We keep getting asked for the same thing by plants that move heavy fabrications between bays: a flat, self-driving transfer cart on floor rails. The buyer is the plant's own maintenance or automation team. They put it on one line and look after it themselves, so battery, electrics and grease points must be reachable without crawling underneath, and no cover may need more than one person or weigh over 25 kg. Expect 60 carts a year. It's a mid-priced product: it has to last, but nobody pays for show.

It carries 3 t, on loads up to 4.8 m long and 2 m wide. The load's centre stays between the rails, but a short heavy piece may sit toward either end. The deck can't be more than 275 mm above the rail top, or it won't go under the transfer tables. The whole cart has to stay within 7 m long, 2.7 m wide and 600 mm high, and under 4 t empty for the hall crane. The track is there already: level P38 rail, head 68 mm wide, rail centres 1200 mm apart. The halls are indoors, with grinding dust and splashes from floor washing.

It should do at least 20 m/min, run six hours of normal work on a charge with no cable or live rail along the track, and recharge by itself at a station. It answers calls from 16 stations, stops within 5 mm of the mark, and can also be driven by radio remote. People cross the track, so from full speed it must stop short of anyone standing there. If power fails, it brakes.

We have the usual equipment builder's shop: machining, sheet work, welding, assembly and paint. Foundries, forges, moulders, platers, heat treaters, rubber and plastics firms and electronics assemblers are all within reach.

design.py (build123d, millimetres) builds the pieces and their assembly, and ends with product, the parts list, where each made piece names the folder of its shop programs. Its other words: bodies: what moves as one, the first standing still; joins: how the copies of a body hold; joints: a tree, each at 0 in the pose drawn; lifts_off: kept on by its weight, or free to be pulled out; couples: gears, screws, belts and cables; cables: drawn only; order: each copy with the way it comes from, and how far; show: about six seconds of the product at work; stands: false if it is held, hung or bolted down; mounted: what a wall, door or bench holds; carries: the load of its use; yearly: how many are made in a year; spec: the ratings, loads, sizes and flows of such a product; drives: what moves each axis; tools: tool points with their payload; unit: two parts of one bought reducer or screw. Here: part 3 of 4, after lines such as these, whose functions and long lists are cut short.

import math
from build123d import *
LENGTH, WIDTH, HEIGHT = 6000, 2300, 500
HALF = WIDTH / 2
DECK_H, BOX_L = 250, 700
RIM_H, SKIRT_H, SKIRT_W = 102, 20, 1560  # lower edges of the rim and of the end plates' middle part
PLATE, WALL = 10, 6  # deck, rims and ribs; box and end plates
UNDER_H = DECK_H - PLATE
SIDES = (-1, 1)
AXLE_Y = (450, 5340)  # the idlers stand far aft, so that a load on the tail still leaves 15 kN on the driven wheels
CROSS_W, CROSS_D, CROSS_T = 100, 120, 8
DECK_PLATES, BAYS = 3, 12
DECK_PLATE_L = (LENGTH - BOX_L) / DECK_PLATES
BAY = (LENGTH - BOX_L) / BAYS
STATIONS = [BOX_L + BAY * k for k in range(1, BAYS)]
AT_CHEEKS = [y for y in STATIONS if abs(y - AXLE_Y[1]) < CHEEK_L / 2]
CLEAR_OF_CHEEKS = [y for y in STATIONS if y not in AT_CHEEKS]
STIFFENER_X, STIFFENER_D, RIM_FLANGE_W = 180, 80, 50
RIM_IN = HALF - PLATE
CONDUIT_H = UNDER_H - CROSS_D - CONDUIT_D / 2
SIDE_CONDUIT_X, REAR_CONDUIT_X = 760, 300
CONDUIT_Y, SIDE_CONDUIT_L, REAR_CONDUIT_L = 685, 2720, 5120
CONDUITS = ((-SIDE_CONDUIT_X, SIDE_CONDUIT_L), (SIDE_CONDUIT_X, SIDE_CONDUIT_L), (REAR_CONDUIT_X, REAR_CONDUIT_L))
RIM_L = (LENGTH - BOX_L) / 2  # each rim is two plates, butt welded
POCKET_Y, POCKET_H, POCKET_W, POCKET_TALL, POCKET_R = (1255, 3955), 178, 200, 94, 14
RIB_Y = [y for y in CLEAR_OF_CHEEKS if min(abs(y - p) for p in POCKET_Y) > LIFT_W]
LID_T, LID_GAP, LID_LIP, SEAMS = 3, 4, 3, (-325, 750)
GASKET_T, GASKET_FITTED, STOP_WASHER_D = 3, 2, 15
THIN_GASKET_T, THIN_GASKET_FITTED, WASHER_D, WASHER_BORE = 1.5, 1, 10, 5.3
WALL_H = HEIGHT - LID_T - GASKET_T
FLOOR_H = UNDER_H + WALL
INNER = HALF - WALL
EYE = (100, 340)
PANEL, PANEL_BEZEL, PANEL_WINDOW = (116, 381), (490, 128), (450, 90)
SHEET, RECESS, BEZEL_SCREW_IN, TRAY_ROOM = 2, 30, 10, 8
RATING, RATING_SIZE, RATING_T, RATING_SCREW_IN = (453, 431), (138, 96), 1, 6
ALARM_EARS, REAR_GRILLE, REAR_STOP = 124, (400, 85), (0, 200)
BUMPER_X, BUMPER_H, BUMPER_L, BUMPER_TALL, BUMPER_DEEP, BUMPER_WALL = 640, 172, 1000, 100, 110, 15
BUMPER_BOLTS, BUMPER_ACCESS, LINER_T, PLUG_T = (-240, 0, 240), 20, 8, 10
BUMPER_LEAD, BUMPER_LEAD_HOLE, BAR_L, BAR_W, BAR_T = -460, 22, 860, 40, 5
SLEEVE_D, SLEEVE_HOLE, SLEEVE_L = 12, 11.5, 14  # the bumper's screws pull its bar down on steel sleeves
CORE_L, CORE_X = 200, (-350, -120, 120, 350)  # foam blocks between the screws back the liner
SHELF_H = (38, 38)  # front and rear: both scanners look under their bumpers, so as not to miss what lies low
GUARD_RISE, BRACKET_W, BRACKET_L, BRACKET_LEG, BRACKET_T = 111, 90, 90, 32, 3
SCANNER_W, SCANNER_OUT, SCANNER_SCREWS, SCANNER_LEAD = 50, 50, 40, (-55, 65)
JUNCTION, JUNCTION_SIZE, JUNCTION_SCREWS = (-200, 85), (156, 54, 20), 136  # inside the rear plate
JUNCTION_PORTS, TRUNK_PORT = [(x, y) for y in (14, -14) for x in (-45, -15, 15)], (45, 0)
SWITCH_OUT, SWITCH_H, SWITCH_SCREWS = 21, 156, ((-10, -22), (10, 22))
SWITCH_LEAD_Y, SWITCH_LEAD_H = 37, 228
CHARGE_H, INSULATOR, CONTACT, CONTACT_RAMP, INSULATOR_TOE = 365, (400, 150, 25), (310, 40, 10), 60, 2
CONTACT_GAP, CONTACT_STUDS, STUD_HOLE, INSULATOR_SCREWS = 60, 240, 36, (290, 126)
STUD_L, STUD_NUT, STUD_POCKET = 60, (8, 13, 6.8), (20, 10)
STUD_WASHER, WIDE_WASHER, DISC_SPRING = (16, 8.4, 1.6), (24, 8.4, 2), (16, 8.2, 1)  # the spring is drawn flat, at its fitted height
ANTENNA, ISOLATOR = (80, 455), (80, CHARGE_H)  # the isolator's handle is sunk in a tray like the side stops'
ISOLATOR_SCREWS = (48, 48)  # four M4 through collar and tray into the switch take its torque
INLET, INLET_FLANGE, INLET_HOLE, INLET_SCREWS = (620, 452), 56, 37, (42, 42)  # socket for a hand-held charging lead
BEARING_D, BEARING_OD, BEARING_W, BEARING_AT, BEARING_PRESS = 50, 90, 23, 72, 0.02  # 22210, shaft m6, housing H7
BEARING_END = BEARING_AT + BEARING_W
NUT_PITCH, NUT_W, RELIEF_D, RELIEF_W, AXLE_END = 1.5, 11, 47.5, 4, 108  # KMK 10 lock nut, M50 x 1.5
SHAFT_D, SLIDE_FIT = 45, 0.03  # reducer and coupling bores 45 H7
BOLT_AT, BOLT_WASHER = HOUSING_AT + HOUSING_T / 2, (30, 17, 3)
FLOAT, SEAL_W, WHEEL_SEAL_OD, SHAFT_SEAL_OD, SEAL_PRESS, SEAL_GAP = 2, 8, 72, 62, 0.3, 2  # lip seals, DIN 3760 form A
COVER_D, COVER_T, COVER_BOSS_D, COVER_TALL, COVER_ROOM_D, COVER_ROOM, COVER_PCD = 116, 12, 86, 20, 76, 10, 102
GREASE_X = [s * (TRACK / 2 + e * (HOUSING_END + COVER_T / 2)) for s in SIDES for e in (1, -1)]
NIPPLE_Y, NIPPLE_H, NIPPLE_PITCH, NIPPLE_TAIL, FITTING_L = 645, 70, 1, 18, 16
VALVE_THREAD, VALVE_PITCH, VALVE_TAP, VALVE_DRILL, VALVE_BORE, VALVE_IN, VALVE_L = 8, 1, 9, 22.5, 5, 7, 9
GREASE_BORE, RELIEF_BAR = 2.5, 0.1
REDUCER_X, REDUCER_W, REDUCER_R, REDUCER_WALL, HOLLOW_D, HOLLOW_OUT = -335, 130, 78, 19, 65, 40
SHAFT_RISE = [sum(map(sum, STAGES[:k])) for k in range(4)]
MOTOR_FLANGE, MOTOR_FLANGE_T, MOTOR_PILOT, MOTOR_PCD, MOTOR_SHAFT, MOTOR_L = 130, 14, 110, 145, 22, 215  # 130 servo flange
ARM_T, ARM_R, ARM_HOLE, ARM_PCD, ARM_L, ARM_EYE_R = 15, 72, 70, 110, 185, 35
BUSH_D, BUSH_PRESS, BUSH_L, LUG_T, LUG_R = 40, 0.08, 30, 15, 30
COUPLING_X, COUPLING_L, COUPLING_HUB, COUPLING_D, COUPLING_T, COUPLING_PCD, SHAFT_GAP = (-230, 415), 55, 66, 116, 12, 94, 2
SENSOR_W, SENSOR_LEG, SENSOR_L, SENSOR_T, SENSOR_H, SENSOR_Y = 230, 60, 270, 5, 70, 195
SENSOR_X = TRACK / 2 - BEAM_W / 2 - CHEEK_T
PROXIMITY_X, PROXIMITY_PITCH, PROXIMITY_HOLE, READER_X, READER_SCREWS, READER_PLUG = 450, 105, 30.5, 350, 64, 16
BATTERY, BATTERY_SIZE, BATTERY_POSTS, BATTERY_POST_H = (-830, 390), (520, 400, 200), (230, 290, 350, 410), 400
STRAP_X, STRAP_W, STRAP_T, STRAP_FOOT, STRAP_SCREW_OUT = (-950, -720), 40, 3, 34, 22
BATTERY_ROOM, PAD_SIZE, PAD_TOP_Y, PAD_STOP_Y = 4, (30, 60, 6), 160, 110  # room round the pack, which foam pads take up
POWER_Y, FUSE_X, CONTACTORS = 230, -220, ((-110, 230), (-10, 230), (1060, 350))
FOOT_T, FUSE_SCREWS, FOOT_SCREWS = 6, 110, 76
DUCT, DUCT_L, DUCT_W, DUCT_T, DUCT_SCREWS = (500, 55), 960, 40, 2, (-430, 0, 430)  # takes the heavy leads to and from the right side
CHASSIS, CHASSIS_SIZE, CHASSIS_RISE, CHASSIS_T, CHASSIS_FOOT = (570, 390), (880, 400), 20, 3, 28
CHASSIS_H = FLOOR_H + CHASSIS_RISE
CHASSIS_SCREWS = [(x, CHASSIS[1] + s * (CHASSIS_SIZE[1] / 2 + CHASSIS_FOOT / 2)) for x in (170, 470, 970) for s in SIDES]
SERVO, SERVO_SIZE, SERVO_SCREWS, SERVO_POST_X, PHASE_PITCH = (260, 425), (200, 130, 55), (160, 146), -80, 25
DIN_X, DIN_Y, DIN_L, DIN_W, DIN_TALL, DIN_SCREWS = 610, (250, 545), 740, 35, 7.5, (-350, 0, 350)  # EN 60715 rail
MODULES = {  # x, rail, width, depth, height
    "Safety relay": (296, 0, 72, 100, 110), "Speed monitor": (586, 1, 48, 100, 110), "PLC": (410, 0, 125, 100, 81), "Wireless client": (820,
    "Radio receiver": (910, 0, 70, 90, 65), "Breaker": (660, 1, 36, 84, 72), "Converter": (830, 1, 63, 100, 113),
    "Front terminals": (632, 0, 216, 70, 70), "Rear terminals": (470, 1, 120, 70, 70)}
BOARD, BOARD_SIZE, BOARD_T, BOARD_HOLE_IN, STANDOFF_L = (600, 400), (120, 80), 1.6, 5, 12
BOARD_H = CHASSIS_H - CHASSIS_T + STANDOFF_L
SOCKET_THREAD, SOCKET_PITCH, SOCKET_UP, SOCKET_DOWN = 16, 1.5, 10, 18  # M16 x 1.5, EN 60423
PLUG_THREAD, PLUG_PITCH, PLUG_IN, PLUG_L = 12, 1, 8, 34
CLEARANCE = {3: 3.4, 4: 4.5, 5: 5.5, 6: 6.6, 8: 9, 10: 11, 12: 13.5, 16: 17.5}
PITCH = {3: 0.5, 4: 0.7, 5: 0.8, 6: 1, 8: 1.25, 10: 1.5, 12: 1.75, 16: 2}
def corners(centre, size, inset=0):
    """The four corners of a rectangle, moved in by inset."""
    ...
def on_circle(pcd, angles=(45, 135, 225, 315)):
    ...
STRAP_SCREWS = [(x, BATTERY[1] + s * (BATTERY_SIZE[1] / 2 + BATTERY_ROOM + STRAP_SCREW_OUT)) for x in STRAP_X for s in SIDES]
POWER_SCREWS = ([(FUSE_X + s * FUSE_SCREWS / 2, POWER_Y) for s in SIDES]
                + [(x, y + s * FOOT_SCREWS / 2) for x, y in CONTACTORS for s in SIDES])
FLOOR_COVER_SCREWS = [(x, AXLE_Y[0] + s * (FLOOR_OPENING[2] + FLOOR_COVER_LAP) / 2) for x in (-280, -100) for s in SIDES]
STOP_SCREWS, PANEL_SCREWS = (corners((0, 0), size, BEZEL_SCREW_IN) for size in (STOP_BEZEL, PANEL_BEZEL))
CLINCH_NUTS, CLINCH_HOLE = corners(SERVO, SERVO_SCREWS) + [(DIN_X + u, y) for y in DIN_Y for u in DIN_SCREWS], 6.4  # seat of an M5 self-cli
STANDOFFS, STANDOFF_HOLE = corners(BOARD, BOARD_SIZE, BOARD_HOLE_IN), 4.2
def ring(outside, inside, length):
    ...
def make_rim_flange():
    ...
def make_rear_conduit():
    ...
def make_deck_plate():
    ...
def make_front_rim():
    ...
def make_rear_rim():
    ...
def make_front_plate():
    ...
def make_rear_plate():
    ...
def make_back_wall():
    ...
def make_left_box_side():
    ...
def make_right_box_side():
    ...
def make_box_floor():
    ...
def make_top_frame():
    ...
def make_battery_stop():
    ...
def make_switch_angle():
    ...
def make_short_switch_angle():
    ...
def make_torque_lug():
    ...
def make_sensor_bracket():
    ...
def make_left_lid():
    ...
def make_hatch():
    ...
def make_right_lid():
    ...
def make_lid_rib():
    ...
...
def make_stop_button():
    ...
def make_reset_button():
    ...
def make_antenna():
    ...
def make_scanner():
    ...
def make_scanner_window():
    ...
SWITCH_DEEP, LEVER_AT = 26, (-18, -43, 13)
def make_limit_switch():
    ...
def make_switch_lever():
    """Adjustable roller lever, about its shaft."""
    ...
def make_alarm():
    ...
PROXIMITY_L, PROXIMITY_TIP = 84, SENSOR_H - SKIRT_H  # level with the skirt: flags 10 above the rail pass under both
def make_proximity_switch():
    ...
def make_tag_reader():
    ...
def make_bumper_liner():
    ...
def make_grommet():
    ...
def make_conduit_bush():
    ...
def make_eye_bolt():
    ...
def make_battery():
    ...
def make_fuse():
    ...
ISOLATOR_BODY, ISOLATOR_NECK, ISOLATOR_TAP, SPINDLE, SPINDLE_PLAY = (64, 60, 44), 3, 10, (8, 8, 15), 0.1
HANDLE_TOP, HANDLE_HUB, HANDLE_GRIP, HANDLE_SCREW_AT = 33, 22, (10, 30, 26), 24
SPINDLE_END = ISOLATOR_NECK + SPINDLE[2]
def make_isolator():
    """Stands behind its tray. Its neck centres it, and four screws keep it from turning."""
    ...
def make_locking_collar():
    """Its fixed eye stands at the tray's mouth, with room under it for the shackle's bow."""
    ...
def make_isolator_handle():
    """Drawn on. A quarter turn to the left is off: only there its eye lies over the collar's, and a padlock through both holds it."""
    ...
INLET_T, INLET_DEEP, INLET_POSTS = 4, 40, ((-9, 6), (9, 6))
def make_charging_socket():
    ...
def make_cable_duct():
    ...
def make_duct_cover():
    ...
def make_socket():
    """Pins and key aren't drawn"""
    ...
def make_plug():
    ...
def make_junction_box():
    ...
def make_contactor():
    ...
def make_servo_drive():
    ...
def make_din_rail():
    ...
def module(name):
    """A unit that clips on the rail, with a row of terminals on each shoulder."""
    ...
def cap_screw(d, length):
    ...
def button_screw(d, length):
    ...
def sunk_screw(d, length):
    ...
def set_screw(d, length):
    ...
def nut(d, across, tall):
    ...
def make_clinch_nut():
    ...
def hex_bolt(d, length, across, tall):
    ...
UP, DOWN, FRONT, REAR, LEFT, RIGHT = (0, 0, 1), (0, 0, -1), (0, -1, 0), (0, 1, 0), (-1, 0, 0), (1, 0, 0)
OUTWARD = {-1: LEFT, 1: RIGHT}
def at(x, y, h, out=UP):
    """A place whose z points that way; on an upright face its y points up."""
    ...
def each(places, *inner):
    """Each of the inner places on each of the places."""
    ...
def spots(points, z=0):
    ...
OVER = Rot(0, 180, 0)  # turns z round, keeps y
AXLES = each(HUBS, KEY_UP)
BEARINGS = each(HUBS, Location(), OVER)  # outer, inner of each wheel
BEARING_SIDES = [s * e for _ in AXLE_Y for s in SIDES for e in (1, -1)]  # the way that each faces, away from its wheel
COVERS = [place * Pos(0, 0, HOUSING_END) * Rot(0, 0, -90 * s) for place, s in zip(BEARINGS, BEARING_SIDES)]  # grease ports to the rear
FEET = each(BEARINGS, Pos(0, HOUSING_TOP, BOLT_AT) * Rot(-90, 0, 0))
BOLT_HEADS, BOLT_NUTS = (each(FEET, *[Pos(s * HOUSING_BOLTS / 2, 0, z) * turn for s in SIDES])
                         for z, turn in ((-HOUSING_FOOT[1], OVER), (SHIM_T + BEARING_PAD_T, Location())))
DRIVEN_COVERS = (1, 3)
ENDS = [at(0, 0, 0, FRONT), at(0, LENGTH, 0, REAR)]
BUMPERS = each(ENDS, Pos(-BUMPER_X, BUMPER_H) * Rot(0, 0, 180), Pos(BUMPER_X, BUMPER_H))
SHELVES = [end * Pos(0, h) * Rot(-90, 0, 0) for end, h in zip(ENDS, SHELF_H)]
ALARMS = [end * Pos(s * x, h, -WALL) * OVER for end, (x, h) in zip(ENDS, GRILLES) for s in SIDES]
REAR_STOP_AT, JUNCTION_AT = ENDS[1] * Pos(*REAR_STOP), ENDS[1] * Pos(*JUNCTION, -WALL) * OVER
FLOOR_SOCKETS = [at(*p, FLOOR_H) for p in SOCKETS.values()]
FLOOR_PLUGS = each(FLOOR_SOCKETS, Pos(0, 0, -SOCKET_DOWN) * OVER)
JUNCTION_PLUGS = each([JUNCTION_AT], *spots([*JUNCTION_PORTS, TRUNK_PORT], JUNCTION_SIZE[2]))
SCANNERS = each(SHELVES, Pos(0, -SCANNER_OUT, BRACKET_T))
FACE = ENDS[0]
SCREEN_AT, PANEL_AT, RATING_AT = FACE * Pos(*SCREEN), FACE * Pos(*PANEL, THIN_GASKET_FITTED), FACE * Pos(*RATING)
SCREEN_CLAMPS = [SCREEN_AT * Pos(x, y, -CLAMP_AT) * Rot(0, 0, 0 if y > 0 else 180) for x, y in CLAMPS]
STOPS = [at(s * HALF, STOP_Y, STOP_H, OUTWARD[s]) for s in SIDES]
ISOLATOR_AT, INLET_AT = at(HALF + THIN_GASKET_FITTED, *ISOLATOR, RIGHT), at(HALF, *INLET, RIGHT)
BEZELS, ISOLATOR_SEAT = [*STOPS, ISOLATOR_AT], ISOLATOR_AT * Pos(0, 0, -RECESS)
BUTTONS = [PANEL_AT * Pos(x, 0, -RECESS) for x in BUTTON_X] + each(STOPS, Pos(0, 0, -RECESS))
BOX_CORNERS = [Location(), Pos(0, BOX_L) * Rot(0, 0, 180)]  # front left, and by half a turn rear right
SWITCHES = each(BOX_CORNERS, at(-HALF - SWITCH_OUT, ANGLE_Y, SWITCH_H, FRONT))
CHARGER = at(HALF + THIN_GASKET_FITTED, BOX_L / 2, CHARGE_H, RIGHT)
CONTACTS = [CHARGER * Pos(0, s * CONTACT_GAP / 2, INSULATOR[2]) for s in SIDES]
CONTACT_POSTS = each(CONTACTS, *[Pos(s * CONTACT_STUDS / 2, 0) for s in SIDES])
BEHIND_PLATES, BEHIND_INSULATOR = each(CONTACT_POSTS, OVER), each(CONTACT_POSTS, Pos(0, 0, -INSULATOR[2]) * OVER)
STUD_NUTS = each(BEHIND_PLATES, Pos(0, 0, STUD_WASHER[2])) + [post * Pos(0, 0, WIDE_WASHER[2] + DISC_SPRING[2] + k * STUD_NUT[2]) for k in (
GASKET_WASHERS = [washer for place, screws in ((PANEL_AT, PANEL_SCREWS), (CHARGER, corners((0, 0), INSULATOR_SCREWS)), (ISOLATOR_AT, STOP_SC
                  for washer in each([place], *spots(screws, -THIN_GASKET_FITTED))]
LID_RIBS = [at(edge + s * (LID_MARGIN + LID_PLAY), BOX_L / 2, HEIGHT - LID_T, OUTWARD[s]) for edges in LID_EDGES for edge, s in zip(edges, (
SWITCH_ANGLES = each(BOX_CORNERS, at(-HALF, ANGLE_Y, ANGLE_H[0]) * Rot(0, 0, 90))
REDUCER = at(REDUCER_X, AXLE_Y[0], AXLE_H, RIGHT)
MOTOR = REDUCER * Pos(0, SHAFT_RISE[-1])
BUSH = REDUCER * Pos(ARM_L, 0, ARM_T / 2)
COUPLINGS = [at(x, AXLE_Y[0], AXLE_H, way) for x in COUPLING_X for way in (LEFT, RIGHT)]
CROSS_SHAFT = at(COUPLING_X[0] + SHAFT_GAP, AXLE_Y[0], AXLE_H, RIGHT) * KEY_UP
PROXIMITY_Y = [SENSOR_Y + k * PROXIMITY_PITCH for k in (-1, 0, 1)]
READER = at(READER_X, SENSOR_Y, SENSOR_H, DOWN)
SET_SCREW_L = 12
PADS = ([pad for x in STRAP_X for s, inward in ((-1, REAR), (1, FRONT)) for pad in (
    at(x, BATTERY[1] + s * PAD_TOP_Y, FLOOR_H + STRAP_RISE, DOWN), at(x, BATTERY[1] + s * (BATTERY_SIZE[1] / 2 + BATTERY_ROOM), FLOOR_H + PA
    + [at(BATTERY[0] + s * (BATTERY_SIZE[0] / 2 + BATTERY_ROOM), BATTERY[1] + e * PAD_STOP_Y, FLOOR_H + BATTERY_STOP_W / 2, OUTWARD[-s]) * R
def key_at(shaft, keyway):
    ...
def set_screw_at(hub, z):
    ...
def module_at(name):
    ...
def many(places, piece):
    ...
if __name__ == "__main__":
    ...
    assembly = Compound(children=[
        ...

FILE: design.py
        at(REAR_CONDUIT_X, CONDUIT_Y, CONDUIT_H, REAR) * make_rear_conduit(),  # Rear conduit-1
        *many([at(s * (RIM_IN - RIM_FLANGE_W / 2), BOX_L, RIM_H + PLATE / 2, REAR) for s in SIDES], make_rim_flange()),  # Rim flange
        *many([at(x, BOX_L, 0, RIGHT) for x in (-HALF, RIM_IN)], make_front_rim()),  # Front rim
        *many([at(x, BOX_L + RIM_L, 0, RIGHT) for x in (-HALF, RIM_IN)], make_rear_rim()),  # Rear rim
        *many([at(0, BOX_L + (k + 0.5) * DECK_PLATE_L, UNDER_H) for k in range(DECK_PLATES)], make_deck_plate()),  # Deck plate
        at(0, WALL, 0, FRONT) * make_front_plate(),  # Front plate-1
        at(0, LENGTH - WALL, 0, REAR) * make_rear_plate(),  # Rear plate-1
        at(0, BOX_L, 0, FRONT) * make_back_wall(),  # Back wall-1
        at(-HALF, 0, 0, RIGHT) * make_left_box_side(),  # Left box side-1
        at(INNER, 0, 0, RIGHT) * make_right_box_side(),  # Right box side-1
        at(0, 0, UNDER_H) * make_box_floor(),  # Box floor-1
        at(0, 0, WALL_H - WALL) * make_top_frame(),  # Top frame-1
        SWITCH_ANGLES[0] * make_switch_angle(),  # Switch angle-1
        SWITCH_ANGLES[1] * make_short_switch_angle(),  # Short switch angle-1
        *many([at(BATTERY[0] + s * (BATTERY_SIZE[0] / 2 + BATTERY_ROOM), BATTERY[1], FLOOR_H, way) for s, way in ((-1, REAR), (1, FRONT))], make_battery_stop()),  # Battery stop
        BUSH * Pos(0, 0, -BUSH_L / 2 - LUG_T) * make_torque_lug(),  # Torque lug-1
        at(SENSOR_X, SENSOR_Y, SENSOR_H) * Rot(0, 0, 180) * make_sensor_bracket(),  # Sensor bracket-1
        # wheel groups
        *many(AXLES, make_wheel()),  # Wheel
        AXLES[0] * make_long_drive_axle(),  # Long drive axle-1
        AXLES[1] * make_short_drive_axle(),  # Short drive axle-1
        *many(AXLES[2:], make_idle_axle()),  # Idle axle
        *many([key_at(a, WHEEL_KEYWAY) for a in AXLES], make_wheel_key()),  # Wheel key
        *many(AXLES, make_wheel_spacer()),  # Wheel spacer
        *many(BEARINGS, make_bearing_housing()),  # Bearing housing
        *many(each(BEARINGS, Pos(0, 0, SEAL_AT)), make_wheel_seal()),  # Wheel seal
        *many(each(BEARINGS, Pos(0, 0, BEARING_AT + BEARING_W / 2)), make_bearing_inner()),  # Bearing inner ring
        *many(each(BEARINGS, Pos(0, 0, BEARING_AT + BEARING_W / 2)), make_bearing_outer()),  # Bearing outer ring
        *many(each(BEARINGS[1::2], Pos(0, 0, BEARING_FLOOR), Pos(0, 0, BEARING_END)), make_locating_ring()),  # Locating ring
        *many(each(BEARINGS, Pos(0, 0, BEARING_END)), make_lock_nut()),  # Lock nut
        *many([c for k, c in enumerate(COVERS) if k not in DRIVEN_COVERS], make_blind_cover()),  # Blind cover
        *many([COVERS[k] for k in DRIVEN_COVERS], make_seal_cover()),  # Seal cover
        *many([COVERS[k] * Pos(0, 0, COVER_ROOM + SEAL_W) * OVER for k in DRIVEN_COVERS], make_shaft_seal()),  # Shaft seal
        *many(each(COVERS, GREASE_PORT.location), make_grease_fitting()),  # Grease fitting
        *many([at(x, NIPPLE_Y, FLOOR_H) for x in GREASE_X] + [at(x, LENGTH, NIPPLE_H, REAR) for x in GREASE_X], make_grease_nipple()),  # Grease nipple
        *many(each(COVERS, *spots(on_circle(COVER_PCD), COVER_T)), cap_screw(6, 25)),  # Cover screw
        *many(each(BEARINGS, VALVE_PORT.location), make_relief_valve()),  # Relief valve
        *many(FEET, make_housing_shim()),  # Housing shim
        *many(BOLT_HEADS + BOLT_NUTS, ring(*BOLT_WASHER)),  # Housing washer
        *many(each(BOLT_HEADS, Pos(0, 0, BOLT_WASHER[2])), hex_bolt(16, 70, 24, 10)),  # Housing screw
        *many(each(BOLT_NUTS, Pos(0, 0, BOLT_WASHER[2])), nut(16, 24, 14.8)),  # Housing nut
        # drive line
        CROSS_SHAFT * make_cross_shaft(),  # Cross shaft-1
        key_at(AXLES[0], LONG_AXLE_KEYWAYS[1]) * make_reducer_key(),  # Reducer key-1
        *many([key_at(AXLES[0], LONG_AXLE_KEYWAYS[2]), *[key_at(CROSS_SHAFT, k) for k in CROSS_SHAFT_KEYWAYS], key_at(AXLES[1], SHORT_AXLE_KEYWAYS[1])], make_coupling_key()),  # Coupling key
        *many(COUPLINGS, make_coupling_half()),  # Coupling half
        *many([set_screw_at(c, COUPLING_SET) for c in COUPLINGS] + [set_screw_at(REDUCER, HOLLOW_SET)], set_screw(8, SET_SCREW_L)),  # Set screw
        *many(each(COUPLINGS[1:3], *spots(on_circle(COUPLING_PCD), COUPLING_T)), cap_screw(8, 35)),  # Coupling screw
        *many(each(COUPLINGS[::3], *spots(on_circle(COUPLING_PCD), COUPLING_T)), nut(8, 13, 9.2)),  # Coupling nut
        REDUCER * make_reducer_case(),  # Reducer case-1
        REDUCER * make_reducer_output(),  # Reducer output-1

        REDUCER * Pos(0, SHAFT_RISE[1]) * make_reducer_slow_shaft(),  # Reducer slow shaft-1
        REDUCER * Pos(0, SHAFT_RISE[2]) * make_reducer_fast_shaft(),  # Reducer fast shaft-1
        MOTOR * make_reducer_input(),  # Reducer input-1
        REDUCER * make_torque_arm(),  # Torque arm-1
        *many(each([REDUCER], *spots(on_circle(ARM_PCD), ARM_T)), cap_screw(10, 30)),  # Arm screw
        BUSH * make_torque_bush(),  # Torque bush-1
        BUSH * Pos(0, 0, BUSH_L / 2) * ring(*BOLT_WASHER),  # Torque washer-1
        BUSH * Pos(0, 0, BUSH_L / 2 + BOLT_WASHER[2]) * cap_screw(16, 70),  # Torque bolt-1
        BUSH * Pos(0, 0, -BUSH_L / 2 - LUG_T) * OVER * nut(16, 24, 19.6),  # Torque nut-1
        MOTOR * make_motor_housing(),  # Motor housing-1
        MOTOR * make_motor_stator(),  # Motor stator-1
        MOTOR * make_motor_rotor(),  # Motor rotor-1
        *many([MOTOR * Pos(0, 0, z) for z in MOTOR_BEARING_AT], make_motor_bearing()),  # Motor bearing
        MOTOR * Pos(0, 0, MOTOR_L + BRAKE_GAP) * make_brake_hub(),  # Brake hub-1
        MOTOR * Pos(0, 0, MOTOR_L + BRAKE_GAP) * make_brake_disc(),  # Brake disc-1
        MOTOR * Pos(0, 0, BRAKE_AT - 6.6) * make_brake_armature(),  # Brake armature-1
        MOTOR * Pos(0, 0, BRAKE_AT) * make_brake_magnet(),  # Brake magnet-1
        MOTOR * Pos(0, 0, BRAKE_AT) * make_brake_coil(),  # Brake coil-1
        *many(each([MOTOR], *spots(BRAKE_SPRINGS, BRAKE_AT)), make_brake_spring()),  # Brake spring
        MOTOR * Pos(0, 0, ENCODER_AT) * make_encoder(),  # Encoder-1
        MOTOR * Pos(0, 0, ENCODER_AT) * make_encoder_disc(),  # Encoder disc-1
        *many(each([MOTOR], *spots(on_circle(MOTOR_PCD), MOTOR_FLANGE_T)), hex_bolt(8, 25, 13, 5.3)),  # Motor screw
        at(0, 0, FLOOR_H) * make_floor_seal(),  # Floor seal-1
        *many([at(*p, FLOOR_H) for p in FLOOR_COVER_SCREWS], ring(STOP_WASHER_D, WASHER_BORE, GASKET_FITTED)),  # Stop washer
        at(0, 0, FLOOR_H + GASKET_FITTED) * make_floor_cover(),  # Floor cover-1
        *many([at(*p, FLOOR_H + GASKET_FITTED + SHEET) for p in FLOOR_COVER_SCREWS], button_screw(5, 10)),  # Floor cover screw
        # lids
        at(0, 0, WALL_H) * make_lid_gasket(),  # Lid gasket-1
        at(0, 0, HEIGHT - LID_T) * make_left_lid(),  # Left lid-1
        at(0, 0, HEIGHT - LID_T) * make_hatch(),  # Hatch-1
        at(0, 0, HEIGHT - LID_T) * make_right_lid(),  # Right lid-1
        *many(LID_RIBS, make_lid_rib()),  # Lid rib
        at(*EYE, HEIGHT) * Rot(0, 0, 60) * make_eye_bolt(),  # Eye bolt-1
        at(*EYE, HEIGHT - LID_T, DOWN) * nut(10, 16, 11.4),  # Eye nut-1
        # operator's fittings
        SCREEN_AT * make_screen(),  # Touch screen-1
        SCREEN_AT * Pos(0, 0, 5) * make_screen_glass(),  # Screen glass-1
        *many(SCREEN_CLAMPS, make_screen_clamp()),  # Screen clamp
        *many(each(SCREEN_CLAMPS, Pos(0, CLAMP_SCREW_OUT, CLAMP_AT - WALL - 25) * OVER), cap_screw(4, 25)),  # Clamp screw
        FACE * Pos(*PANEL) * make_panel_gasket(),  # Panel gasket-1
        *many(GASKET_WASHERS, ring(WASHER_D, WASHER_BORE, THIN_GASKET_FITTED)),  # Gasket washer
        PANEL_AT * make_panel_bezel(),  # Panel bezel-1
        PANEL_AT * Pos(0, 0, -RECESS - SHEET) * make_panel_tray(),  # Panel tray-1
        *many(BEZELS, make_stop_bezel()),  # Stop bezel
        *many(each(STOPS, Pos(0, 0, -RECESS - SHEET)), make_stop_tray()),  # Stop tray
        *many(each([PANEL_AT], *spots(PANEL_SCREWS, SHEET)) + each(BEZELS, *spots(STOP_SCREWS, SHEET)), button_screw(5, 10)),  # Bezel screw
        *many(BUTTONS[:2], make_lamp()),  # Lamp
        *many(BUTTONS[2:5], make_selector()),  # Selector
        *many([BUTTONS[5], *BUTTONS[7:], REAR_STOP_AT], make_stop_button()),  # Stop button
        BUTTONS[6] * make_reset_button(),  # Reset button-1
        at(HALF, *ANTENNA, RIGHT) * make_antenna(),  # Antenna-1
        *many(each(BUTTONS, Pos(0, 0, -SHEET) * OVER) + [at(INNER, *ANTENNA, LEFT), REAR_STOP_AT * Pos(0, 0, -WALL) * OVER], nut(BARREL_D, 27, 4)),  # Panel nut
        RATING_AT * make_rating_plate(),  # Rating plate-1
        *many(each([RATING_AT], *spots(corners((0, 0), RATING_SIZE, RATING_SCREW_IN), RATING_T)), button_screw(3, 6)),  # Rating screw
        # bumpers and sensors
        *many(BUMPERS, make_bumper()),  # Bumper
        *many(BUMPERS, make_bumper_liner()),  # Bumper liner
        *many(each(BUMPERS, Plane.YZ.offset(-BUMPER_L / 2).location), make_bumper_plug()),  # Bumper plug
        *many(each(BUMPERS, *[Pos(x, 0) for x in BUMPER_BOLTS]), ring(SLEEVE_D, CLEARANCE[6], SLEEVE_L)),  # Bumper sleeve
        *many(each(BUMPERS, Pos(0, 0, SLEEVE_L)), make_bumper_bar()),  # Bumper bar
        *many(each(BUMPERS, *[Pos(x, 0) for x in CORE_X]), make_bumper_core()),  # Bumper core
        *many(each(BUMPERS, *[Pos(x, 0, SLEEVE_L + BAR_T) for x in BUMPER_BOLTS]), cap_screw(6, 25)),  # Bumper screw
        *many(SHELVES, make_scanner_bracket()),  # Scanner bracket
        *many(each(SHELVES, *[Plane.XZ * Pos(*p, BRACKET_T) for p in BRACKET_HOLES]), button_screw(5, 10)),  # Bracket screw
        *many(SCANNERS, make_scanner()),  # Scanner
        *many(each(SCANNERS, Pos(0, 0, 36)), make_scanner_window()),  # Scanner window
        *many(each(SCANNERS, *[Pos(s * SCANNER_SCREWS / 2, 0, -BRACKET_T) * OVER for s in SIDES]), button_screw(4, 10)),  # Scanner screw
        *many(SWITCHES, make_limit_switch()),  # Limit switch
        *many(each(SWITCHES, Pos(*LEVER_AT) * Rot(0, -90, 0)), make_switch_lever()),  # Switch lever
        *many(each(SWITCHES, *spots(SWITCH_SCREWS, SWITCH_DEEP)), cap_screw(4, 30)),  # Switch screw
        *many(ALARMS, make_alarm()),  # Alarm
        *many(each(ALARMS, *[Pos(s * ALARM_EARS / 2, 0, FOOT_T) for s in SIDES]), cap_screw(5, 12)),  # Alarm screw
        *many([at(PROXIMITY_X, y, SENSOR_H - PROXIMITY_TIP) for y in PROXIMITY_Y], make_proximity_switch()),  # Proximity switch
        *many([at(PROXIMITY_X, y, h, way) for h, way in ((SENSOR_H + SENSOR_T, UP), (SENSOR_H, DOWN)) for y in PROXIMITY_Y], nut(30, 36, 5)),  # Proximity nut
        READER * make_tag_reader(),  # Tag reader-1
        *many([READER * Pos(0, s * READER_SCREWS / 2, FOOT_T) for s in SIDES], cap_screw(5, 12)),  # Reader screw
        *many([end * Pos(x, h, -WALL) for end, shelf in zip(ENDS, SHELF_H) for x, h in [(s * (BUMPER_X + BUMPER_LEAD), BUMPER_H) for s in SIDES] + [(SCANNER_LEAD[0], shelf + SCANNER_LEAD[1])]]
              + each(BOX_CORNERS, at(-INNER, SWITCH_LEAD_Y, SWITCH_LEAD_H, LEFT)), make_grommet()),  # Grommet
        *many(FLOOR_SOCKETS[:-1], make_socket()),  # Floor socket
        FLOOR_SOCKETS[-1] * make_socket(),  # Trunk socket-1
        JUNCTION_AT * make_junction_box(),  # Junction box-1
        *many([JUNCTION_AT * Pos(s * JUNCTION_SCREWS / 2, 0, FOOT_T) for s in SIDES], cap_screw(5, 12)),  # Junction screw
        *many(FLOOR_PLUGS[:-1] + JUNCTION_PLUGS[:-1], make_plug()),  # Lead plug
        *many([FLOOR_PLUGS[-1], JUNCTION_PLUGS[-1]], make_plug()),  # Trunk plug
        *many([at(x, y, CONDUIT_H, way) for x, length in CONDUITS for y, way in ((CONDUIT_Y, FRONT), (CONDUIT_Y + length, REAR))], make_conduit_bush()),  # Conduit bush
        # supply and controls
        CHARGER * Pos(0, 0, -THIN_GASKET_FITTED) * make_insulator_gasket(),  # Insulator gasket-1
        CHARGER * make_insulator(),  # Insulator-1
        *many(CONTACTS, make_charging_plate()),  # Charging plate
        *many(each(CONTACT_POSTS, Pos(0, 0, CONTACT[2])), sunk_screw(8, STUD_L)),  # Charging stud
        *many(BEHIND_PLATES, ring(*STUD_WASHER)),  # Charging washer
        *many(BEHIND_INSULATOR, ring(*WIDE_WASHER)),  # Wide washer
        *many(each(BEHIND_INSULATOR, Pos(0, 0, WIDE_WASHER[2])), ring(*DISC_SPRING)),  # Disc spring
        *many(STUD_NUTS, nut(*STUD_NUT)),  # Charging nut
        *many(each([CHARGER], *spots(corners((0, 0), INSULATOR_SCREWS), INSULATOR[2])), sunk_screw(5, 35)),  # Insulator screw
        INLET_AT * make_charging_socket(),  # Charging socket-1
        *many(each([INLET_AT], *spots(corners((0, 0), INLET_SCREWS), INLET_T)), button_screw(4, 10)),  # Socket screw
        at(*BATTERY, FLOOR_H) * make_battery(),  # Battery-1
        *many([at(x, BATTERY[1], FLOOR_H) for x in STRAP_X], make_battery_strap()),  # Battery strap
        *many([at(*p, FLOOR_H + STRAP_T) for p in STRAP_SCREWS], cap_screw(6, 10)),  # Strap screw
        *many(PADS, make_battery_pad()),  # Battery pad
        at(FUSE_X, POWER_Y, FLOOR_H) * make_fuse(),  # Fuse-1
        at(HALF, *ISOLATOR, RIGHT) * make_isolator_gasket(),  # Isolator gasket-1
        ISOLATOR_SEAT * Pos(0, 0, -SHEET) * make_isolator_tray(),  # Isolator tray-1
        ISOLATOR_SEAT * make_isolator(),  # Isolator-1
        ISOLATOR_SEAT * make_locking_collar(),  # Locking collar-1
        ISOLATOR_SEAT * make_isolator_handle(),  # Isolator handle-1
        *many(each([ISOLATOR_SEAT], *spots(corners((0, 0), ISOLATOR_SCREWS), ISOLATOR_NECK), Pos(0, 0, HANDLE_SCREW_AT)), button_screw(4, 12)),  # Isolator screw
        at(*DUCT, FLOOR_H) * make_cable_duct(),  # Cable duct-1
        *many([at(DUCT[0] + u, DUCT[1], FLOOR_H + DUCT_T) for u in DUCT_SCREWS], button_screw(5, 8)),  # Duct screw
        at(*DUCT, FLOOR_H + DUCT_W - DUCT_T) * make_duct_cover(),  # Duct cover-1
        *many([at(*p, FLOOR_H) for p in CONTACTORS], make_contactor()),  # Contactor
        *many([at(*p, FLOOR_H + FOOT_T) for p in POWER_SCREWS], cap_screw(5, 12)),  # Foot screw
        at(*CHASSIS, FLOOR_H) * make_electrical_plate(),  # Electrical plate-1
        *many([at(*p, FLOOR_H + CHASSIS_T) for p in CHASSIS_SCREWS], cap_screw(6, 10)),  # Plate screw
        at(*SERVO, CHASSIS_H) * make_servo_drive(),  # Servo drive-1
        *many([at(*p, CHASSIS_H + FOOT_T) for p in corners(SERVO, SERVO_SCREWS)], cap_screw(5, 12)),  # Servo screw
        *many([at(DIN_X, y, CHASSIS_H) for y in DIN_Y], make_din_rail()),  # DIN rail
        *many([at(DIN_X + u, y, CHASSIS_H + 1) for y in DIN_Y for u in DIN_SCREWS], button_screw(5, 8)),  # DIN rail screw
        module_at("Safety relay") * module("Safety relay"),  # Safety relay-1
        module_at("Speed monitor") * module("Speed monitor"),  # Speed monitor-1
        module_at("PLC") * module("PLC"),  # PLC-1
        module_at("Wireless client") * module("Wireless client"),  # Wireless client-1
        module_at("Radio receiver") * module("Radio receiver"),  # Radio receiver-1
        module_at("Breaker") * module("Breaker"),  # Breaker-1
        module_at("Converter") * module("Converter"),  # Converter-1
        module_at("Front terminals") * module("Front terminals"),  # Front terminals-1
        module_at("Rear terminals") * module("Rear terminals"),  # Rear terminals-1
        *many([at(*p, CHASSIS_H - CHASSIS_T) for p in STANDOFFS], ring(STANDOFF_HOLE, 3, STANDOFF_L)),  # Stand-off
        *many([at(*p, CHASSIS_H - CHASSIS_T, DOWN) for p in CLINCH_NUTS], make_clinch_nut()),  # Clinch nut
        at(*BOARD, BOARD_H) * make_relay_board(),  # Relay board-1
        *many([at(*p, BOARD_H + BOARD_T) for p in STANDOFFS], button_screw(3, 6)),  # Board screw
    ])


# ================================================================ pieces
YELLOW, BLUE, BLACK = "#f0bc0a paint", "#1f55b8 paint", "black paint"
S235, S355, C45 = "mild steel S235", "structural steel S355", "steel C45"
MOTOR_UNIT = "brushless servo motor 48 V 1.5 kW 1500 rpm, 130 flange, with 24 V 25 W 8 N m spring brake, self-resetting hand release and SIL 2 sin/cos encoder"
REDUCER_UNIT = "shaft-mounted three-stage helical reducer 39.8:1, 800 N m, bore 45"
BEARING_UNIT = "spherical roller bearing 22210, 50 x 90 x 23"
SCREEN_UNIT = "7 inch touch screen 24 V 10 W, IP65 front with its gasket"
SCANNER_UNIT = "self-monitoring laser obstacle scanner 24 V 4 W, 270 degrees, 5 m, three switchable fields, two fail-safe stop outputs, IP65"
SWITCH_UNIT = "limit switch with adjustable roller lever, 24 V 5 A, IP65"


def made(material, finish, *names):
    return {name: {"folder": name.lower().replace(" ", "_"), "material": material, "finish": finish} for name in names}


def bought(name, finish, material, grams, *threads):
    return {"bought": name, "finish": finish, "material": material, "grams": grams, **({"threads": list(threads)} if threads else {})}


def thread(male, d, start, end, pitch=None):
    return {"male": male, "d": d, "pitch": pitch or PITCH[d], "from": list(start), "to": list(end)}


def standard(name, finish="zinc steel"):
    return {"bought": name, "finish": finish}


def pilot(name, finish, grams):
    return bought(name, finish, "PA6-GF30", grams, thread(True, BARREL_D, (0, 0, 0), (0, 0, -BARREL_THREAD), 1))


def set_thread(z, outside):
    return thread(False, 8, (0, -outside / 2, z), (0, -SHAFT_D / 2, z))


def port_thread(p, mouth, floor):
    return thread(False, PLUG_THREAD, (*p, mouth), (*p, floor), PLUG_PITCH)


PIECES = {
    **made(S355, YELLOW, "Main beam", "Nose beam", "Tail beam", "Wheel cheek", "Bearing pad", "Lifting tube", "Lifting pin", "Torque lug", "Torque arm", "Bearing housing"),
    **made(S235, YELLOW, "Beam cap", "Cross beam", "Short cross beam", "Deck stiffener", "Outrigger", "Short outrigger", "Side conduit", "Rear conduit", "Rim flange",
           "Front rim", "Rear rim", "Deck plate", "Front plate", "Rear plate", "Back wall", "Left box side", "Right box side", "Box floor", "Top frame",
           "Switch angle", "Short switch angle", "Battery stop", "Sensor bracket", "Left lid", "Hatch", "Right lid", "Lid rib", "Floor cover"),
    **made(S235, BLUE, "Panel bezel", "Panel tray", "Stop bezel", "Stop tray", "Isolator tray"),
    **made(S235, BLACK, "Scanner bracket"),
    **made(S235, "zinc steel", "Bumper bar", "Battery strap", "Housing shim"),
    **made("steel DC01", "blackened steel", "Locating ring"),
    **made("galvanised steel DX51D", "zinc steel", "Electrical plate"),
    **made("aluminium 5052-H32", BLACK, "Rating plate"),
    **made("foam", "black rubber", "Lid gasket", "Floor seal", "Panel gasket", "Insulator gasket", "Isolator gasket", "Battery pad", "Bumper core"),
    **made("rubber EPDM", "black rubber", "Bumper", "Bumper plug"),
    **made("copper", "copper", "Charging plate"),
    **made("phenolic laminate", "#6b3a1e plastic", "Insulator"),
    **made("FR4", "green plastic", "Relay board"),
    **made("alloy steel 42CrMo4", "dark grey paint", "Wheel"),
    **made(C45, "blackened steel", "Long drive axle", "Short drive axle", "Idle axle", "Cross shaft", "Wheel spacer"),
    **made(C45, YELLOW, "Blind cover", "Seal cover"),
    "Rail": bought("P38 rail, 10 m", "#6e5a48 paint", C45, 387000),
    "Wheel key": bought("parallel key DIN 6885 A 18 x 11 x 80", "steel", C45, 118),
    "Reducer key": bought("parallel key DIN 6885 A 14 x 9 x 100", "steel", C45, 96),
    "Coupling key": bought("parallel key DIN 6885 A 14 x 9 x 40", "steel", C45, 37),
    "Bearing inner ring": bought(BEARING_UNIT, "steel", "bearing steel 100Cr6", 350),
    "Bearing outer ring": bought(BEARING_UNIT, "steel", "bearing steel 100Cr6", 260),
    "Lock nut": bought("shaft nut KMK 10 with locking insert, M50 x 1.5", "steel", C45, 140, thread(False, BEARING_D, (0, 0, 0), (0, 0, NUT_W), NUT_PITCH)),
    "Wheel seal": bought("radial lip seal 60 x 72 x 8, DIN 3760 form A", "black rubber", "rubber NBR", 17),
    "Shaft seal": bought("radial lip seal DIN 3760 45 x 62 x 8", "black rubber", "rubber NBR", 17),
    "Grease fitting": bought("straight fitting M6 for 4 mm grease tube", "brass", "brass C360", 6, thread(True, 6, (0, 0, 0), (0, 0, -5.5))),
    "Grease nipple": bought("bulkhead grease nipple DIN 71412 A, M8 x 1, for 4 mm grease tube", "brass", "brass C360", 9, thread(True, 8, (0, 0, 0), (0, 0, -8), NIPPLE_PITCH)),
    "Relief valve": bought(f"grease relief fitting M8 x 1, opens at {RELIEF_BAR} bar", "zinc steel", "free-cutting steel 11SMnPb30", 5,
                           thread(True, VALVE_THREAD, (0, 0, 0), (0, 0, -VALVE_IN), VALVE_PITCH)),
    "Coupling half": bought("half of a flex-rigid gear coupling, bore 45, 1000 N m", "blackened steel", C45, 1400, set_thread(COUPLING_SET, COUPLING_HUB)),
    "Reducer case": bought(REDUCER_UNIT, "#2f6f9f paint", "cast iron", 26000, *[thread(False, 10, (*p, 0), (*p, -17)) for p in on_circle(ARM_PCD)],
                           *[thread(False, 8, (x, y + SHAFT_RISE[-1], 0), (x, y + SHAFT_RISE[-1], -16)) for x, y in on_circle(MOTOR_PCD)]),
    "Reducer output": bought(REDUCER_UNIT, "steel", "case-hardening steel 16MnCr5", 5400, set_thread(HOLLOW_SET, HOLLOW_D)),
    "Reducer slow shaft": bought(REDUCER_UNIT, "steel", "case-hardening steel 16MnCr5", 2300),
    "Reducer fast shaft": bought(REDUCER_UNIT, "steel", "case-hardening steel 16MnCr5", 1600),
    "Reducer input": bought(REDUCER_UNIT, "steel", "case-hardening steel 16MnCr5", 300),
    "Torque bush": bought("rubber-metal bush 16 x 40 x 30 with steel sleeves", "black rubber", S235, 120),
    "Motor housing": bought(MOTOR_UNIT, BLACK, "aluminium 6063-T6", 3300),
    "Motor stator": bought(MOTOR_UNIT, "copper", "electrical steel M270-35A", 5200),
    "Motor rotor": bought(MOTOR_UNIT, "steel", C45, 3600),
    "Motor bearing": bought(MOTOR_UNIT, "steel", "bearing steel 100Cr6", 130),
    "Brake disc": bought(MOTOR_UNIT, "#7a5a40 plastic", "aluminium 6061-T6", 150),
    "Brake armature": bought(MOTOR_UNIT, "zinc steel", S235, 450),
    "Brake magnet": bought(MOTOR_UNIT, "zinc steel", S235, 1800),
    "Brake coil": bought(MOTOR_UNIT, "copper", "copper", 450),
    "Brake spring": bought(MOTOR_UNIT, "steel", "spring steel", 2),
    "Brake hub": bought(MOTOR_UNIT, "steel", C45, 45),
    "Encoder": bought(MOTOR_UNIT, "black plastic", "aluminium 6061-T6", 150),
    "Encoder disc": bought(MOTOR_UNIT, "steel", "stainless steel 304", 20),
    "Eye bolt": bought("lifting eye bolt DIN 580 M10", "chrome", "stainless steel 304", 110, thread(True, 10, (0, 0, 0), (0, 0, -17))),
    "Touch screen": bought(SCREEN_UNIT, "#a9a6ad plastic", "PC-ABS V0", 520),
    "Screen glass": bought(SCREEN_UNIT, "#eef4ff plastic", "glass", 45),
    "Screen clamp": bought("panel mounting clip for the touch screen", "black plastic", "PA6-GF30", 3, thread(False, 4, (0, CLAMP_SCREW_OUT, -5), (0, CLAMP_SCREW_OUT, 5))),
    "Lamp": pilot("22 mm LED pilot lamp 24 V 0.5 W, IP65", "#e6e6ff plastic", 25),
    "Selector": pilot("22 mm selector switch, three positively opening contacts 24 V 3 A, IP65", "black plastic", 55),
    "Stop button": pilot("22 mm emergency stop mushroom, two break contacts 24 V 3 A, IP65", "#c0201c plastic", 70),
    "Reset button": pilot("22 mm push button 24 V 3 A, IP65", "black plastic", 45),
    "Antenna": pilot("puck antenna 433 MHz and 2.4 GHz, M22 stud, IP67 with its sealing ring", "black plastic", 90),
    "Panel nut": bought("panel nut M22 x 1", "chrome", "brass C360", 8, thread(False, BARREL_D, (0, 0, 0), (0, 0, 4), 1)),
    "Bumper liner": bought("pressure-sensitive contact liner for safety edges, 24 V, 8k2, 990 long", "#4a9cc8 rubber", "rubber EPDM", 800),
    "Scanner": bought(SCANNER_UNIT, "#2c4a66 plastic", "aluminium A380", 110, *[thread(False, 4, (s * SCANNER_SCREWS / 2, 0, 0), (s * SCANNER_SCREWS / 2, 0, 8)) for s in SIDES]),
    "Scanner window": bought(SCANNER_UNIT, "black plastic", "PC", 40),
    "Limit switch": bought(SWITCH_UNIT, "#4c4f4c paint", "zinc", 170),
    "Switch lever": bought(SWITCH_UNIT, "steel", "stainless steel 304", 40),
    "Alarm": bought("sound and light alarm 24 V 6 W", "red plastic", "ABS", 250),
    "Proximity switch": bought("inductive proximity switch M30 x 1.5, 24 V 0.3 W, 15 mm, IP67", "chrome", "brass C360", 150, thread(True, 30, (0, 0, 1), (0, 0, 66), 1.5)),
    "Proximity nut": bought("thin nut M30 x 1.5", "chrome", "brass C360", 17, thread(False, 30, (0, 0, 0), (0, 0, 5), 1.5)),
    "Tag reader": bought("RFID reader 13.56 MHz, 24 V 2 W, IP67", "#e0b020 plastic", "PBT-GF30", 360),
    "Grommet": bought("slit rubber grommet 5 x 16 for 6 mm plate", "black rubber", "rubber EPDM", 2),
    "Bumper sleeve": bought("steel spacer sleeve 6.6 x 12 x 14", "zinc steel", S235, 9),
    "Stop washer": bought("heavy washer DIN 7349 5.3 x 15 x 2", "zinc steel", S235, 2.4),
    "Wide washer": bought("wide washer ISO 7093 8.4 x 24 x 2", "brass", "brass C260", 6.7),
    "Disc spring": bought("disc spring DIN 2093 A 16 x 8.2 x 0.9, 1.25 high when free, 1 kN at 1.0", "steel", "stainless spring steel 301", 1),
    "Conduit bush": bought("ribbed push-in end bush for 25 mm steel conduit", "black rubber", "TPE", 2),
    "Battery": bought("LiFePO4 battery pack 51.2 V 150 Ah 150 A with BMS protection and thermistors", BLACK, "steel DC01", 64000),
    "Fuse": bought("ANL fuse 100 A 80 V in its covered holder", "#303030 plastic", "PA6-GF30 V0", 220),
    "Isolator": bought("panel-mounted battery isolator switch 60 V 200 A, four-hole fixing 48 x 48, IP65", "black plastic", "PA6-GF30 V0", 380,
                       *[thread(False, 4, (*p, -SHEET), (*p, -SHEET - ISOLATOR_TAP)) for p in corners((0, 0), ISOLATOR_SCREWS)],
                       thread(False, 4, (0, 0, SPINDLE_END), (0, 0, SPINDLE_END - ISOLATOR_TAP))),
    "Locking collar": bought("padlock collar with its gasket for an isolator, fixing 48 x 48", "#f0d000 paint", "zinc", 100),
    "Isolator handle": bought("padlockable handle for an 8 mm square spindle", "red plastic", "PA6-GF30", 22),
    "Charging socket": bought("touch-proof keyed charging socket 60 V 50 A with pilot contact and sprung flap, IP65", "black plastic", "PA6-GF30 V0", 90),
    "Cable duct": bought("cable trunking 40 x 40, 960 long", "grey plastic", "PVC", 320),
    "Duct cover": bought("snap-on cover for 40 mm trunking, 960 long", "grey plastic", "PVC", 130),
    **{name: bought(f"keyed M12 panel socket, {poles} poles, M16 x 1.5, IP67", "chrome", "brass C360", 22,
                    thread(True, SOCKET_THREAD, (0, 0, 0), (0, 0, -8), SOCKET_PITCH), port_thread((0, 0), -SOCKET_DOWN, PLUG_IN - SOCKET_DOWN))
       for name, poles in (("Floor socket", 8), ("Trunk socket", 17))},
    **{name: bought(f"keyed M12 plug, {poles} poles, IP67", "black plastic", "PA6-GF30", 14, thread(True, PLUG_THREAD, (0, 0, 0), (0, 0, -PLUG_IN), PLUG_PITCH))
       for name, poles in (("Lead plug", 8), ("Trunk plug", 17))},
    "Junction box": bought("passive junction box, six keyed M12 sockets and one of 17 poles for the trunk, IP67", "black plastic", "PBT-GF30", 210,
                           *[port_thread(p, JUNCTION_SIZE[2], JUNCTION_SIZE[2] - PLUG_IN) for p in (*JUNCTION_PORTS, TRUNK_PORT)]),
    "Contactor": bought("sealed DC contactor 150 A, coil 24 V 4 W, with mirror contact", "black plastic", "PA6-GF30 V0", 430),
    "Servo drive": bought("servo drive 48 V, 50 A rated, 100 A peak, with soft start, safe torque off and a 24 V logic supply", "#30343a paint", "aluminium 6063-T6", 1700),
    "DIN rail": bought("mounting rail EN 60715 35 x 7.5, 740 long", "zinc steel", "steel DC01", 260),
    "Safety relay": bought("configurable two-channel safety relay 24 V 3 W, 40 inputs for contacts, mode switch, scanners and 8k2 edges, 8 safe outputs, DIN clip",
                           "yellow plastic", "PA6 V0", 440),
    "Speed monitor": bought("safe speed and direction monitor 24 V 3 W, SIL 2, sin/cos encoder input with loop-through, 3 safe outputs, DIN clip", "yellow plastic", "PA6 V0", 280),
    "PLC": bought("PLC 24 V 12 W, 24 inputs, 16 outputs, Ethernet and CAN, DIN clip", "#4a5560 plastic", "PC-ABS V0", 440),
    "Wireless client": bought("wireless LAN client 24 V 5 W, DIN clip", "#20603a plastic", "PC-ABS V0", 330),
    "Radio receiver": bought("radio remote receiver 433 MHz 24 V 3 W with two stop relays, DIN clip", "orange plastic", "PC-ABS V0", 280),

    "Breaker": bought("two-pole DC circuit breaker 10 A, DIN clip", "white plastic", "PA6 V0", 230),
    "Converter": bought("isolated DC converter 48 V to 24 V, 10 A, with remote on/off, DIN clip", "#b8bcc0 plastic", "PC-ABS V0", 800),
    "Front terminals": bought("three-tier terminal strip, 18 groups with 2 A fuses, DIN clip", "grey plastic", "PA6 V0", 650),
    "Rear terminals": bought("three-tier terminal strip, 10 groups with 2 A fuses, DIN clip", "grey plastic", "PA6 V0", 360),
    "Junction screw": standard("ISO4762 M5x12"), "Socket screw": standard("ISO7380 M4x10"), "Isolator screw": standard("ISO7380 M4x12"), "Duct screw": standard("ISO7380 M5x8"),
    "Gasket washer": standard("ISO7089 M5"), "Clinch nut": standard("CLINCH M5"),
    "Stand-off": standard(f"STANDOFF M3x{STANDOFF_L}"),
    "Cover screw": standard("ISO4762 M6x25"), "Set screw": standard(f"ISO4026 M8x{SET_SCREW_L}"),
    "Housing screw": standard("ISO4017 M16x70"), "Housing washer": standard("ISO7089 M16"), "Housing nut": standard("ISO4032 M16"),
    "Coupling screw": standard("ISO4762 M8x35"), "Coupling nut": standard("ISO7040 M8"), "Arm screw": standard("ISO4762 M10x30"),
    "Torque washer": standard("ISO7089 M16"), "Torque bolt": standard("ISO4762 M16x70"), "Torque nut": standard("ISO7040 M16"),
    "Motor screw": standard("ISO4017 M8x25"), "Floor cover screw": standard("ISO7380 M5x10"),
    "Eye nut": standard("ISO7040 M10"), "Clamp screw": standard("ISO4762 M4x25"), "Bezel screw": standard("ISO7380 M5x10"),
    "Rating screw": standard("ISO7380 M3x6", "blackened steel"), "Bumper screw": standard("ISO4762 M6x25"), "Bracket screw": standard("ISO7380 M5x10", "blackened steel"),
    "Scanner screw": standard("ISO7380 M4x10"), "Switch screw": standard("ISO4762 M4x30"), "Alarm screw": standard("ISO4762 M5x12"),
    "Reader screw": standard("ISO4762 M5x12"), "Charging stud": standard(f"ISO10642 M8x{STUD_L}", "brass"), "Charging nut": standard("ISO4032 M8", "brass"),
    "Charging washer": standard("ISO7089 M8", "brass"), "Insulator screw": standard("ISO10642 M5x35"), "Strap screw": standard("ISO4762 M6x10"), "Foot screw": standard("ISO4762 M5x12"),
    "Plate screw": standard("ISO4762 M6x10"), "Servo screw": standard("ISO4762 M5x12"), "DIN rail screw": standard("ISO7380 M5x8"), "Board screw": standard("ISO7380 M3x6"),
}
NUT_THREADS = [thread(True, BEARING_D, (0, 0, s * RELIEF[1]), (0, 0, s * AXLE_END), NUT_PITCH) for s in SIDES]
for axle_name in ("Long drive axle", "Short drive axle", "Idle axle"):
    PIECES[axle_name]["threads"] = NUT_THREADS
PIECES["Lifting tube"]["inside"] = "blackened steel"  # the spray doesn't reach in


def some(name, *numbers):
    return [f"{name}-{k}" for k in numbers]


def run(name, count, first=1):
    """Names of count copies in a row."""
    return some(name, *range(first, first + count))


def block(name, count, k):
    """The k-th block of count copies."""
    return run(name, count, (k - 1) * count + 1)


# ================================================================ bodies and joins
AXLE_NAMES = ["Long drive axle-1", "Short drive axle-1", "Idle axle-1", "Idle axle-2"]
MODULE_NAMES = [f"{name}-1" for name in MODULES]
CROSS_NAMES = [f"Short cross beam-{AT_CHEEKS.index(y) + 1}" if y in AT_CHEEKS else f"Cross beam-{CLEAR_OF_CHEEKS.index(y) + 1}" for y in STATIONS]


def turning_with_wheel(k):
    return [AXLE_NAMES[k - 1], f"Wheel-{k}", f"Wheel key-{k}", f"Wheel spacer-{k}", *block("Bearing inner ring", 2, k), *block("Lock nut", 2, k)]


def beam_at(y, side):
    return f"{'Main' if y < AXLE_Y[1] else 'Tail'} beam-{side}"


def deck_at(y):
    return f"Deck plate-{min(int((y - BOX_L) / DECK_PLATE_L) + 1, DECK_PLATES)}"


def rim_at(y, side):
    return f"{'Front' if y < BOX_L + RIM_L else 'Rear'} rim-{side}"


def joined(kind, first, *others):
    return [[first, other, kind] for other in others]


CAPS = {1: (2, 1, 6, 5), 2: (3, 4, 7, 8)}  # each side's beam caps, from front to rear


def frame_welds():
    """MAG fillet and butt welds; stitched under the deck, unbroken round the box. Cut edges are dressed before painting."""
    welds = []
    for side, box_side, angle in ((1, "Left box side-1", "Switch angle-1"), (2, "Right box side-1", "Short switch angle-1")):
        main, nose, tail, flange = (f"{name}-{side}" for name in ("Main beam", "Nose beam", "Tail beam", "Rim flange"))
        front_cheeks, rear_cheeks = block("Wheel cheek", 2, side), block("Wheel cheek", 2, side + 2)
        welds += joined("weld", main, *front_cheeks, *rear_cheeks, *run("Deck plate", 3))
        welds += joined("weld", f"Bearing pad-{side}", *front_cheeks) + joined("weld", f"Bearing pad-{side + 2}", *rear_cheeks)
        welds += joined("weld", nose, *front_cheeks, "Front plate-1") + joined("weld", tail, *rear_cheeks, "Rear plate-1", "Deck plate-3")
        welds += joined("weld", main, *some("Beam cap", *CAPS[side][1:3])) + [[nose, f"Beam cap-{CAPS[side][0]}", "weld"], [tail, f"Beam cap-{CAPS[side][3]}", "weld"]]
        for y, cross in zip(STATIONS, CROSS_NAMES):
            welds += joined("weld", cross, rear_cheeks[1] if y in AT_CHEEKS else beam_at(y, side))
        for name, stations in (("Outrigger", RIB_Y), ("Short outrigger", AT_CHEEKS)):
            for k, y in enumerate(stations):
                rib = f"{name}-{2 * k + side}"
                welds += joined("weld", rib, rear_cheeks[0] if y in AT_CHEEKS else beam_at(y, side), rim_at(y, side), deck_at(y))
                if y < CONDUIT_Y + SIDE_CONDUIT_L and k % 2 == 0:
                    welds += joined("weld", rib, f"Side conduit-{side}")
        for k, y in enumerate(POCKET_Y):
            welds += joined("weld", f"Lifting tube-{2 * k + side}", main, rim_at(y, side), f"Lifting pin-{2 * k + side}")
        welds += joined("weld", flange, f"Front rim-{side}", f"Rear rim-{side}")
        welds += joined("weld", f"Front rim-{side}", f"Rear rim-{side}", box_side, *some("Deck plate", 1, 2))
        welds += joined("weld", f"Rear rim-{side}", "Rear plate-1", *some("Deck plate", 2, 3))
        welds += joined("weld", box_side, "Front plate-1", "Back wall-1", "Box floor-1", "Top frame-1", angle)
        welds += joined("weld", "Box floor-1", *front_cheeks, f"Battery stop-{side}")
        welds += joined("weld", "Deck plate-1", *front_cheeks) + joined("weld", "Deck plate-3", *rear_cheeks)
    for k, y in enumerate(STATIONS[:-1]):
        for stiffener in block("Deck stiffener", 2, k + 1):
            welds += joined("weld", stiffener, CROSS_NAMES[k], CROSS_NAMES[k + 1], deck_at(y + BAY / 2))
    for y, cross in zip(STATIONS, CROSS_NAMES):
        welds += joined("weld", cross, *sorted({deck_at(y + s * CROSS_W / 2) for s in SIDES}))
    for k in range(1, DECK_PLATES):
        welds += joined("weld", f"Deck plate-{k}", f"Deck plate-{k + 1}")
    welds += joined("weld", "Rear conduit-1", *CROSS_NAMES[::5])
    welds += joined("weld", "Back wall-1", "Deck plate-1", "Box floor-1", "Top frame-1", "Torque lug-1")
    welds += joined("weld", "Front plate-1", "Box floor-1", "Top frame-1")
    return welds + [["Rear plate-1", "Deck plate-3", "weld"], ["Sensor bracket-1", "Wheel cheek-4", "weld"], ["Torque lug-1", "Box floor-1", "weld"]]


LID_NAMES = ["Left lid-1", "Hatch-1", "Right lid-1"]
GROMMET_PLATES = ["Front plate-1"] * 3 + ["Rear plate-1"] * 3 + ["Left box side-1", "Right box side-1"]
# Screws of the wheel groups and the drive go in with threadlocker, and those through the box's skin with thread sealant; neither is listed
JOINS = [
    *frame_welds(),
    ["Panel bezel-1", "Panel tray-1", "weld"], *[[f"Stop bezel-{k}", pan, "weld"] for k, pan in enumerate([*run("Stop tray", 2), "Isolator tray-1"], 1)],  # TIG from behind; the weld also fills the trays' open corners
    *[join for k, name in enumerate(AXLE_NAMES, 1) for join in joined("press", name, f"Wheel-{k}", *block("Bearing inner ring", 2, k))],
    *[[f"Wheel seal-{k}", f"Bearing housing-{k}", "press"] for k in range(1, 9)],
    *[[f"Shaft seal-{k}", f"Seal cover-{k}", "press"] for k in (1, 2)],
    ["Torque bush-1", "Torque arm-1", "press"],
    ["Lid gasket-1", "Top frame-1", "glue"], ["Floor seal-1", "Box floor-1", "glue"], ["Panel gasket-1", "Front plate-1", "glue"],  # self-adhesive foam
    *joined("glue", "Right box side-1", "Insulator gasket-1", "Isolator gasket-1"),
    *[join for k, name in enumerate(LID_NAMES, 1) for join in joined("weld", name, *block("Lid rib", 2, k)) + [[name, "Lid gasket-1", "rests"]]],  # the ribs are stitched on
    ["Duct cover-1", "Cable duct-1", "snap"],
    *[join for k in (1, 2) for join in joined("glue", f"Battery strap-{k}", *block("Battery pad", 4, k)) + joined("glue", f"Battery stop-{k}", *block("Battery pad", 2, k + 4))],
    *[join for k, conduit in enumerate(run("Side conduit", 2) + ["Rear conduit-1"], 1) for join in joined("press", conduit, *block("Conduit bush", 2, k))],
    *[[f"Bumper {part}-{k}", f"Bumper-{k}", "glue"] for part in ("liner", "plug") for k in range(1, 5)],
    *[join for k in range(1, 5) for join in joined("glue", f"Bumper bar-{k}", *block("Bumper core", len(CORE_X), k))],
    *joined("clamp", "Touch screen-1", *run("Screen clamp", 4)),
    *[[f"Grommet-{k}", plate, "snap"] for k, plate in enumerate(GROMMET_PLATES, 1)],
    *joined("press", "Electrical plate-1", *run("Stand-off", 4), *run("Clinch nut", len(CLINCH_NUTS))),
    *[[f"{name}-1", f"DIN rail-{sizes[1] + 1}", "snap"] for name, sizes in MODULES.items()],
]


# ================================================================ order of assembly
def put(copies, way=UP, travel=300):
    return {"put": [copies] if isinstance(copies, str) else copies, "from": list(way), "travel": travel}


def led(copies, *moves):
    return {"put": [copies] if isinstance(copies, str) else copies, "path": [list(move) for move in moves]}


def from_below(copies, way, travel):
    """Brought up from under the frame, and then along that way into place."""
    return led(copies, [travel * v for v in way], (0, 0, -300))


def group(name, *steps):
    return {"group": name, "steps": list(steps)}


def left_and_right(name, count=1, travel=300):
    """Copies that alternate left, right, each from its own side."""
    return [put(some(name, *range(side, 2 * count + 1, 2)), way, travel) for side, way in ((1, LEFT), (2, RIGHT))]


def bearing_way(k):
    """Away from its wheel."""
    return OUTWARD[BEARING_SIDES[k - 1]]


COVER_NAMES = ["Blind cover-1", "Seal cover-1", "Blind cover-2", "Seal cover-2", *run("Blind cover", 4, 3)]


def wheelset(k):
    steps = [{"put": [AXLE_NAMES[k - 1]]}, put(f"Wheel key-{k}", UP, 30), put(f"Wheel-{k}", bearing_way(2 * k - 1), 200), put(f"Wheel spacer-{k}", bearing_way(2 * k - 1), 100)]
    for b in (2 * k - 1, 2 * k):
        way, locating = bearing_way(b), block("Locating ring", 2, k) * (b % 2 == 0)
        steps += [put(f"@housing {b}", way, 350), *[put(name, way, 350) for name in locating[:1]],
                  put([f"Bearing inner ring-{b}", f"Bearing outer ring-{b}"], way, 350), *[put(name, way, 350) for name in locating[1:]],
                  put(f"Lock nut-{b}", way, 350), put(f"@cover {b}", way, 350), put(block("Cover screw", 4, b), way, 40), put(f"Housing shim-{b}", UP, 20)]
    return group(f"wheelset {k}", *steps)


def bearing_groups(b):
    way = bearing_way(b)
    seal = [put(f"Shaft seal-{b // 2}", [-v for v in way], 40)] if b - 1 in DRIVEN_COVERS else []
    return [group(f"housing {b}", {"put": [f"Bearing housing-{b}"]}, put(f"Wheel seal-{b}", way, 60), put(f"Relief valve-{b}", DOWN, 20)),
            group(f"cover {b}", {"put": [COVER_NAMES[b - 1]]}, *seal, put(f"Grease fitting-{b}", REAR, 20))]


def end_fittings(k, way):
    """Grommets, bumpers and scanner of the front (1) or rear (2) plate."""
    return [put(block("Grommet", 3, k), way, 20), put([f"@bumper {b}" for b in (2 * k - 1, 2 * k)], way, 50), put(block("Bumper screw", 6, k), way, 130),
            put(f"Scanner bracket-{k}", way, 50), put(block("Bracket screw", 4, k), way, 110),
            put([f"Scanner-{k}", f"Scanner window-{k}"], way, 100), put(block("Scanner screw", 2, k), DOWN, 20)]
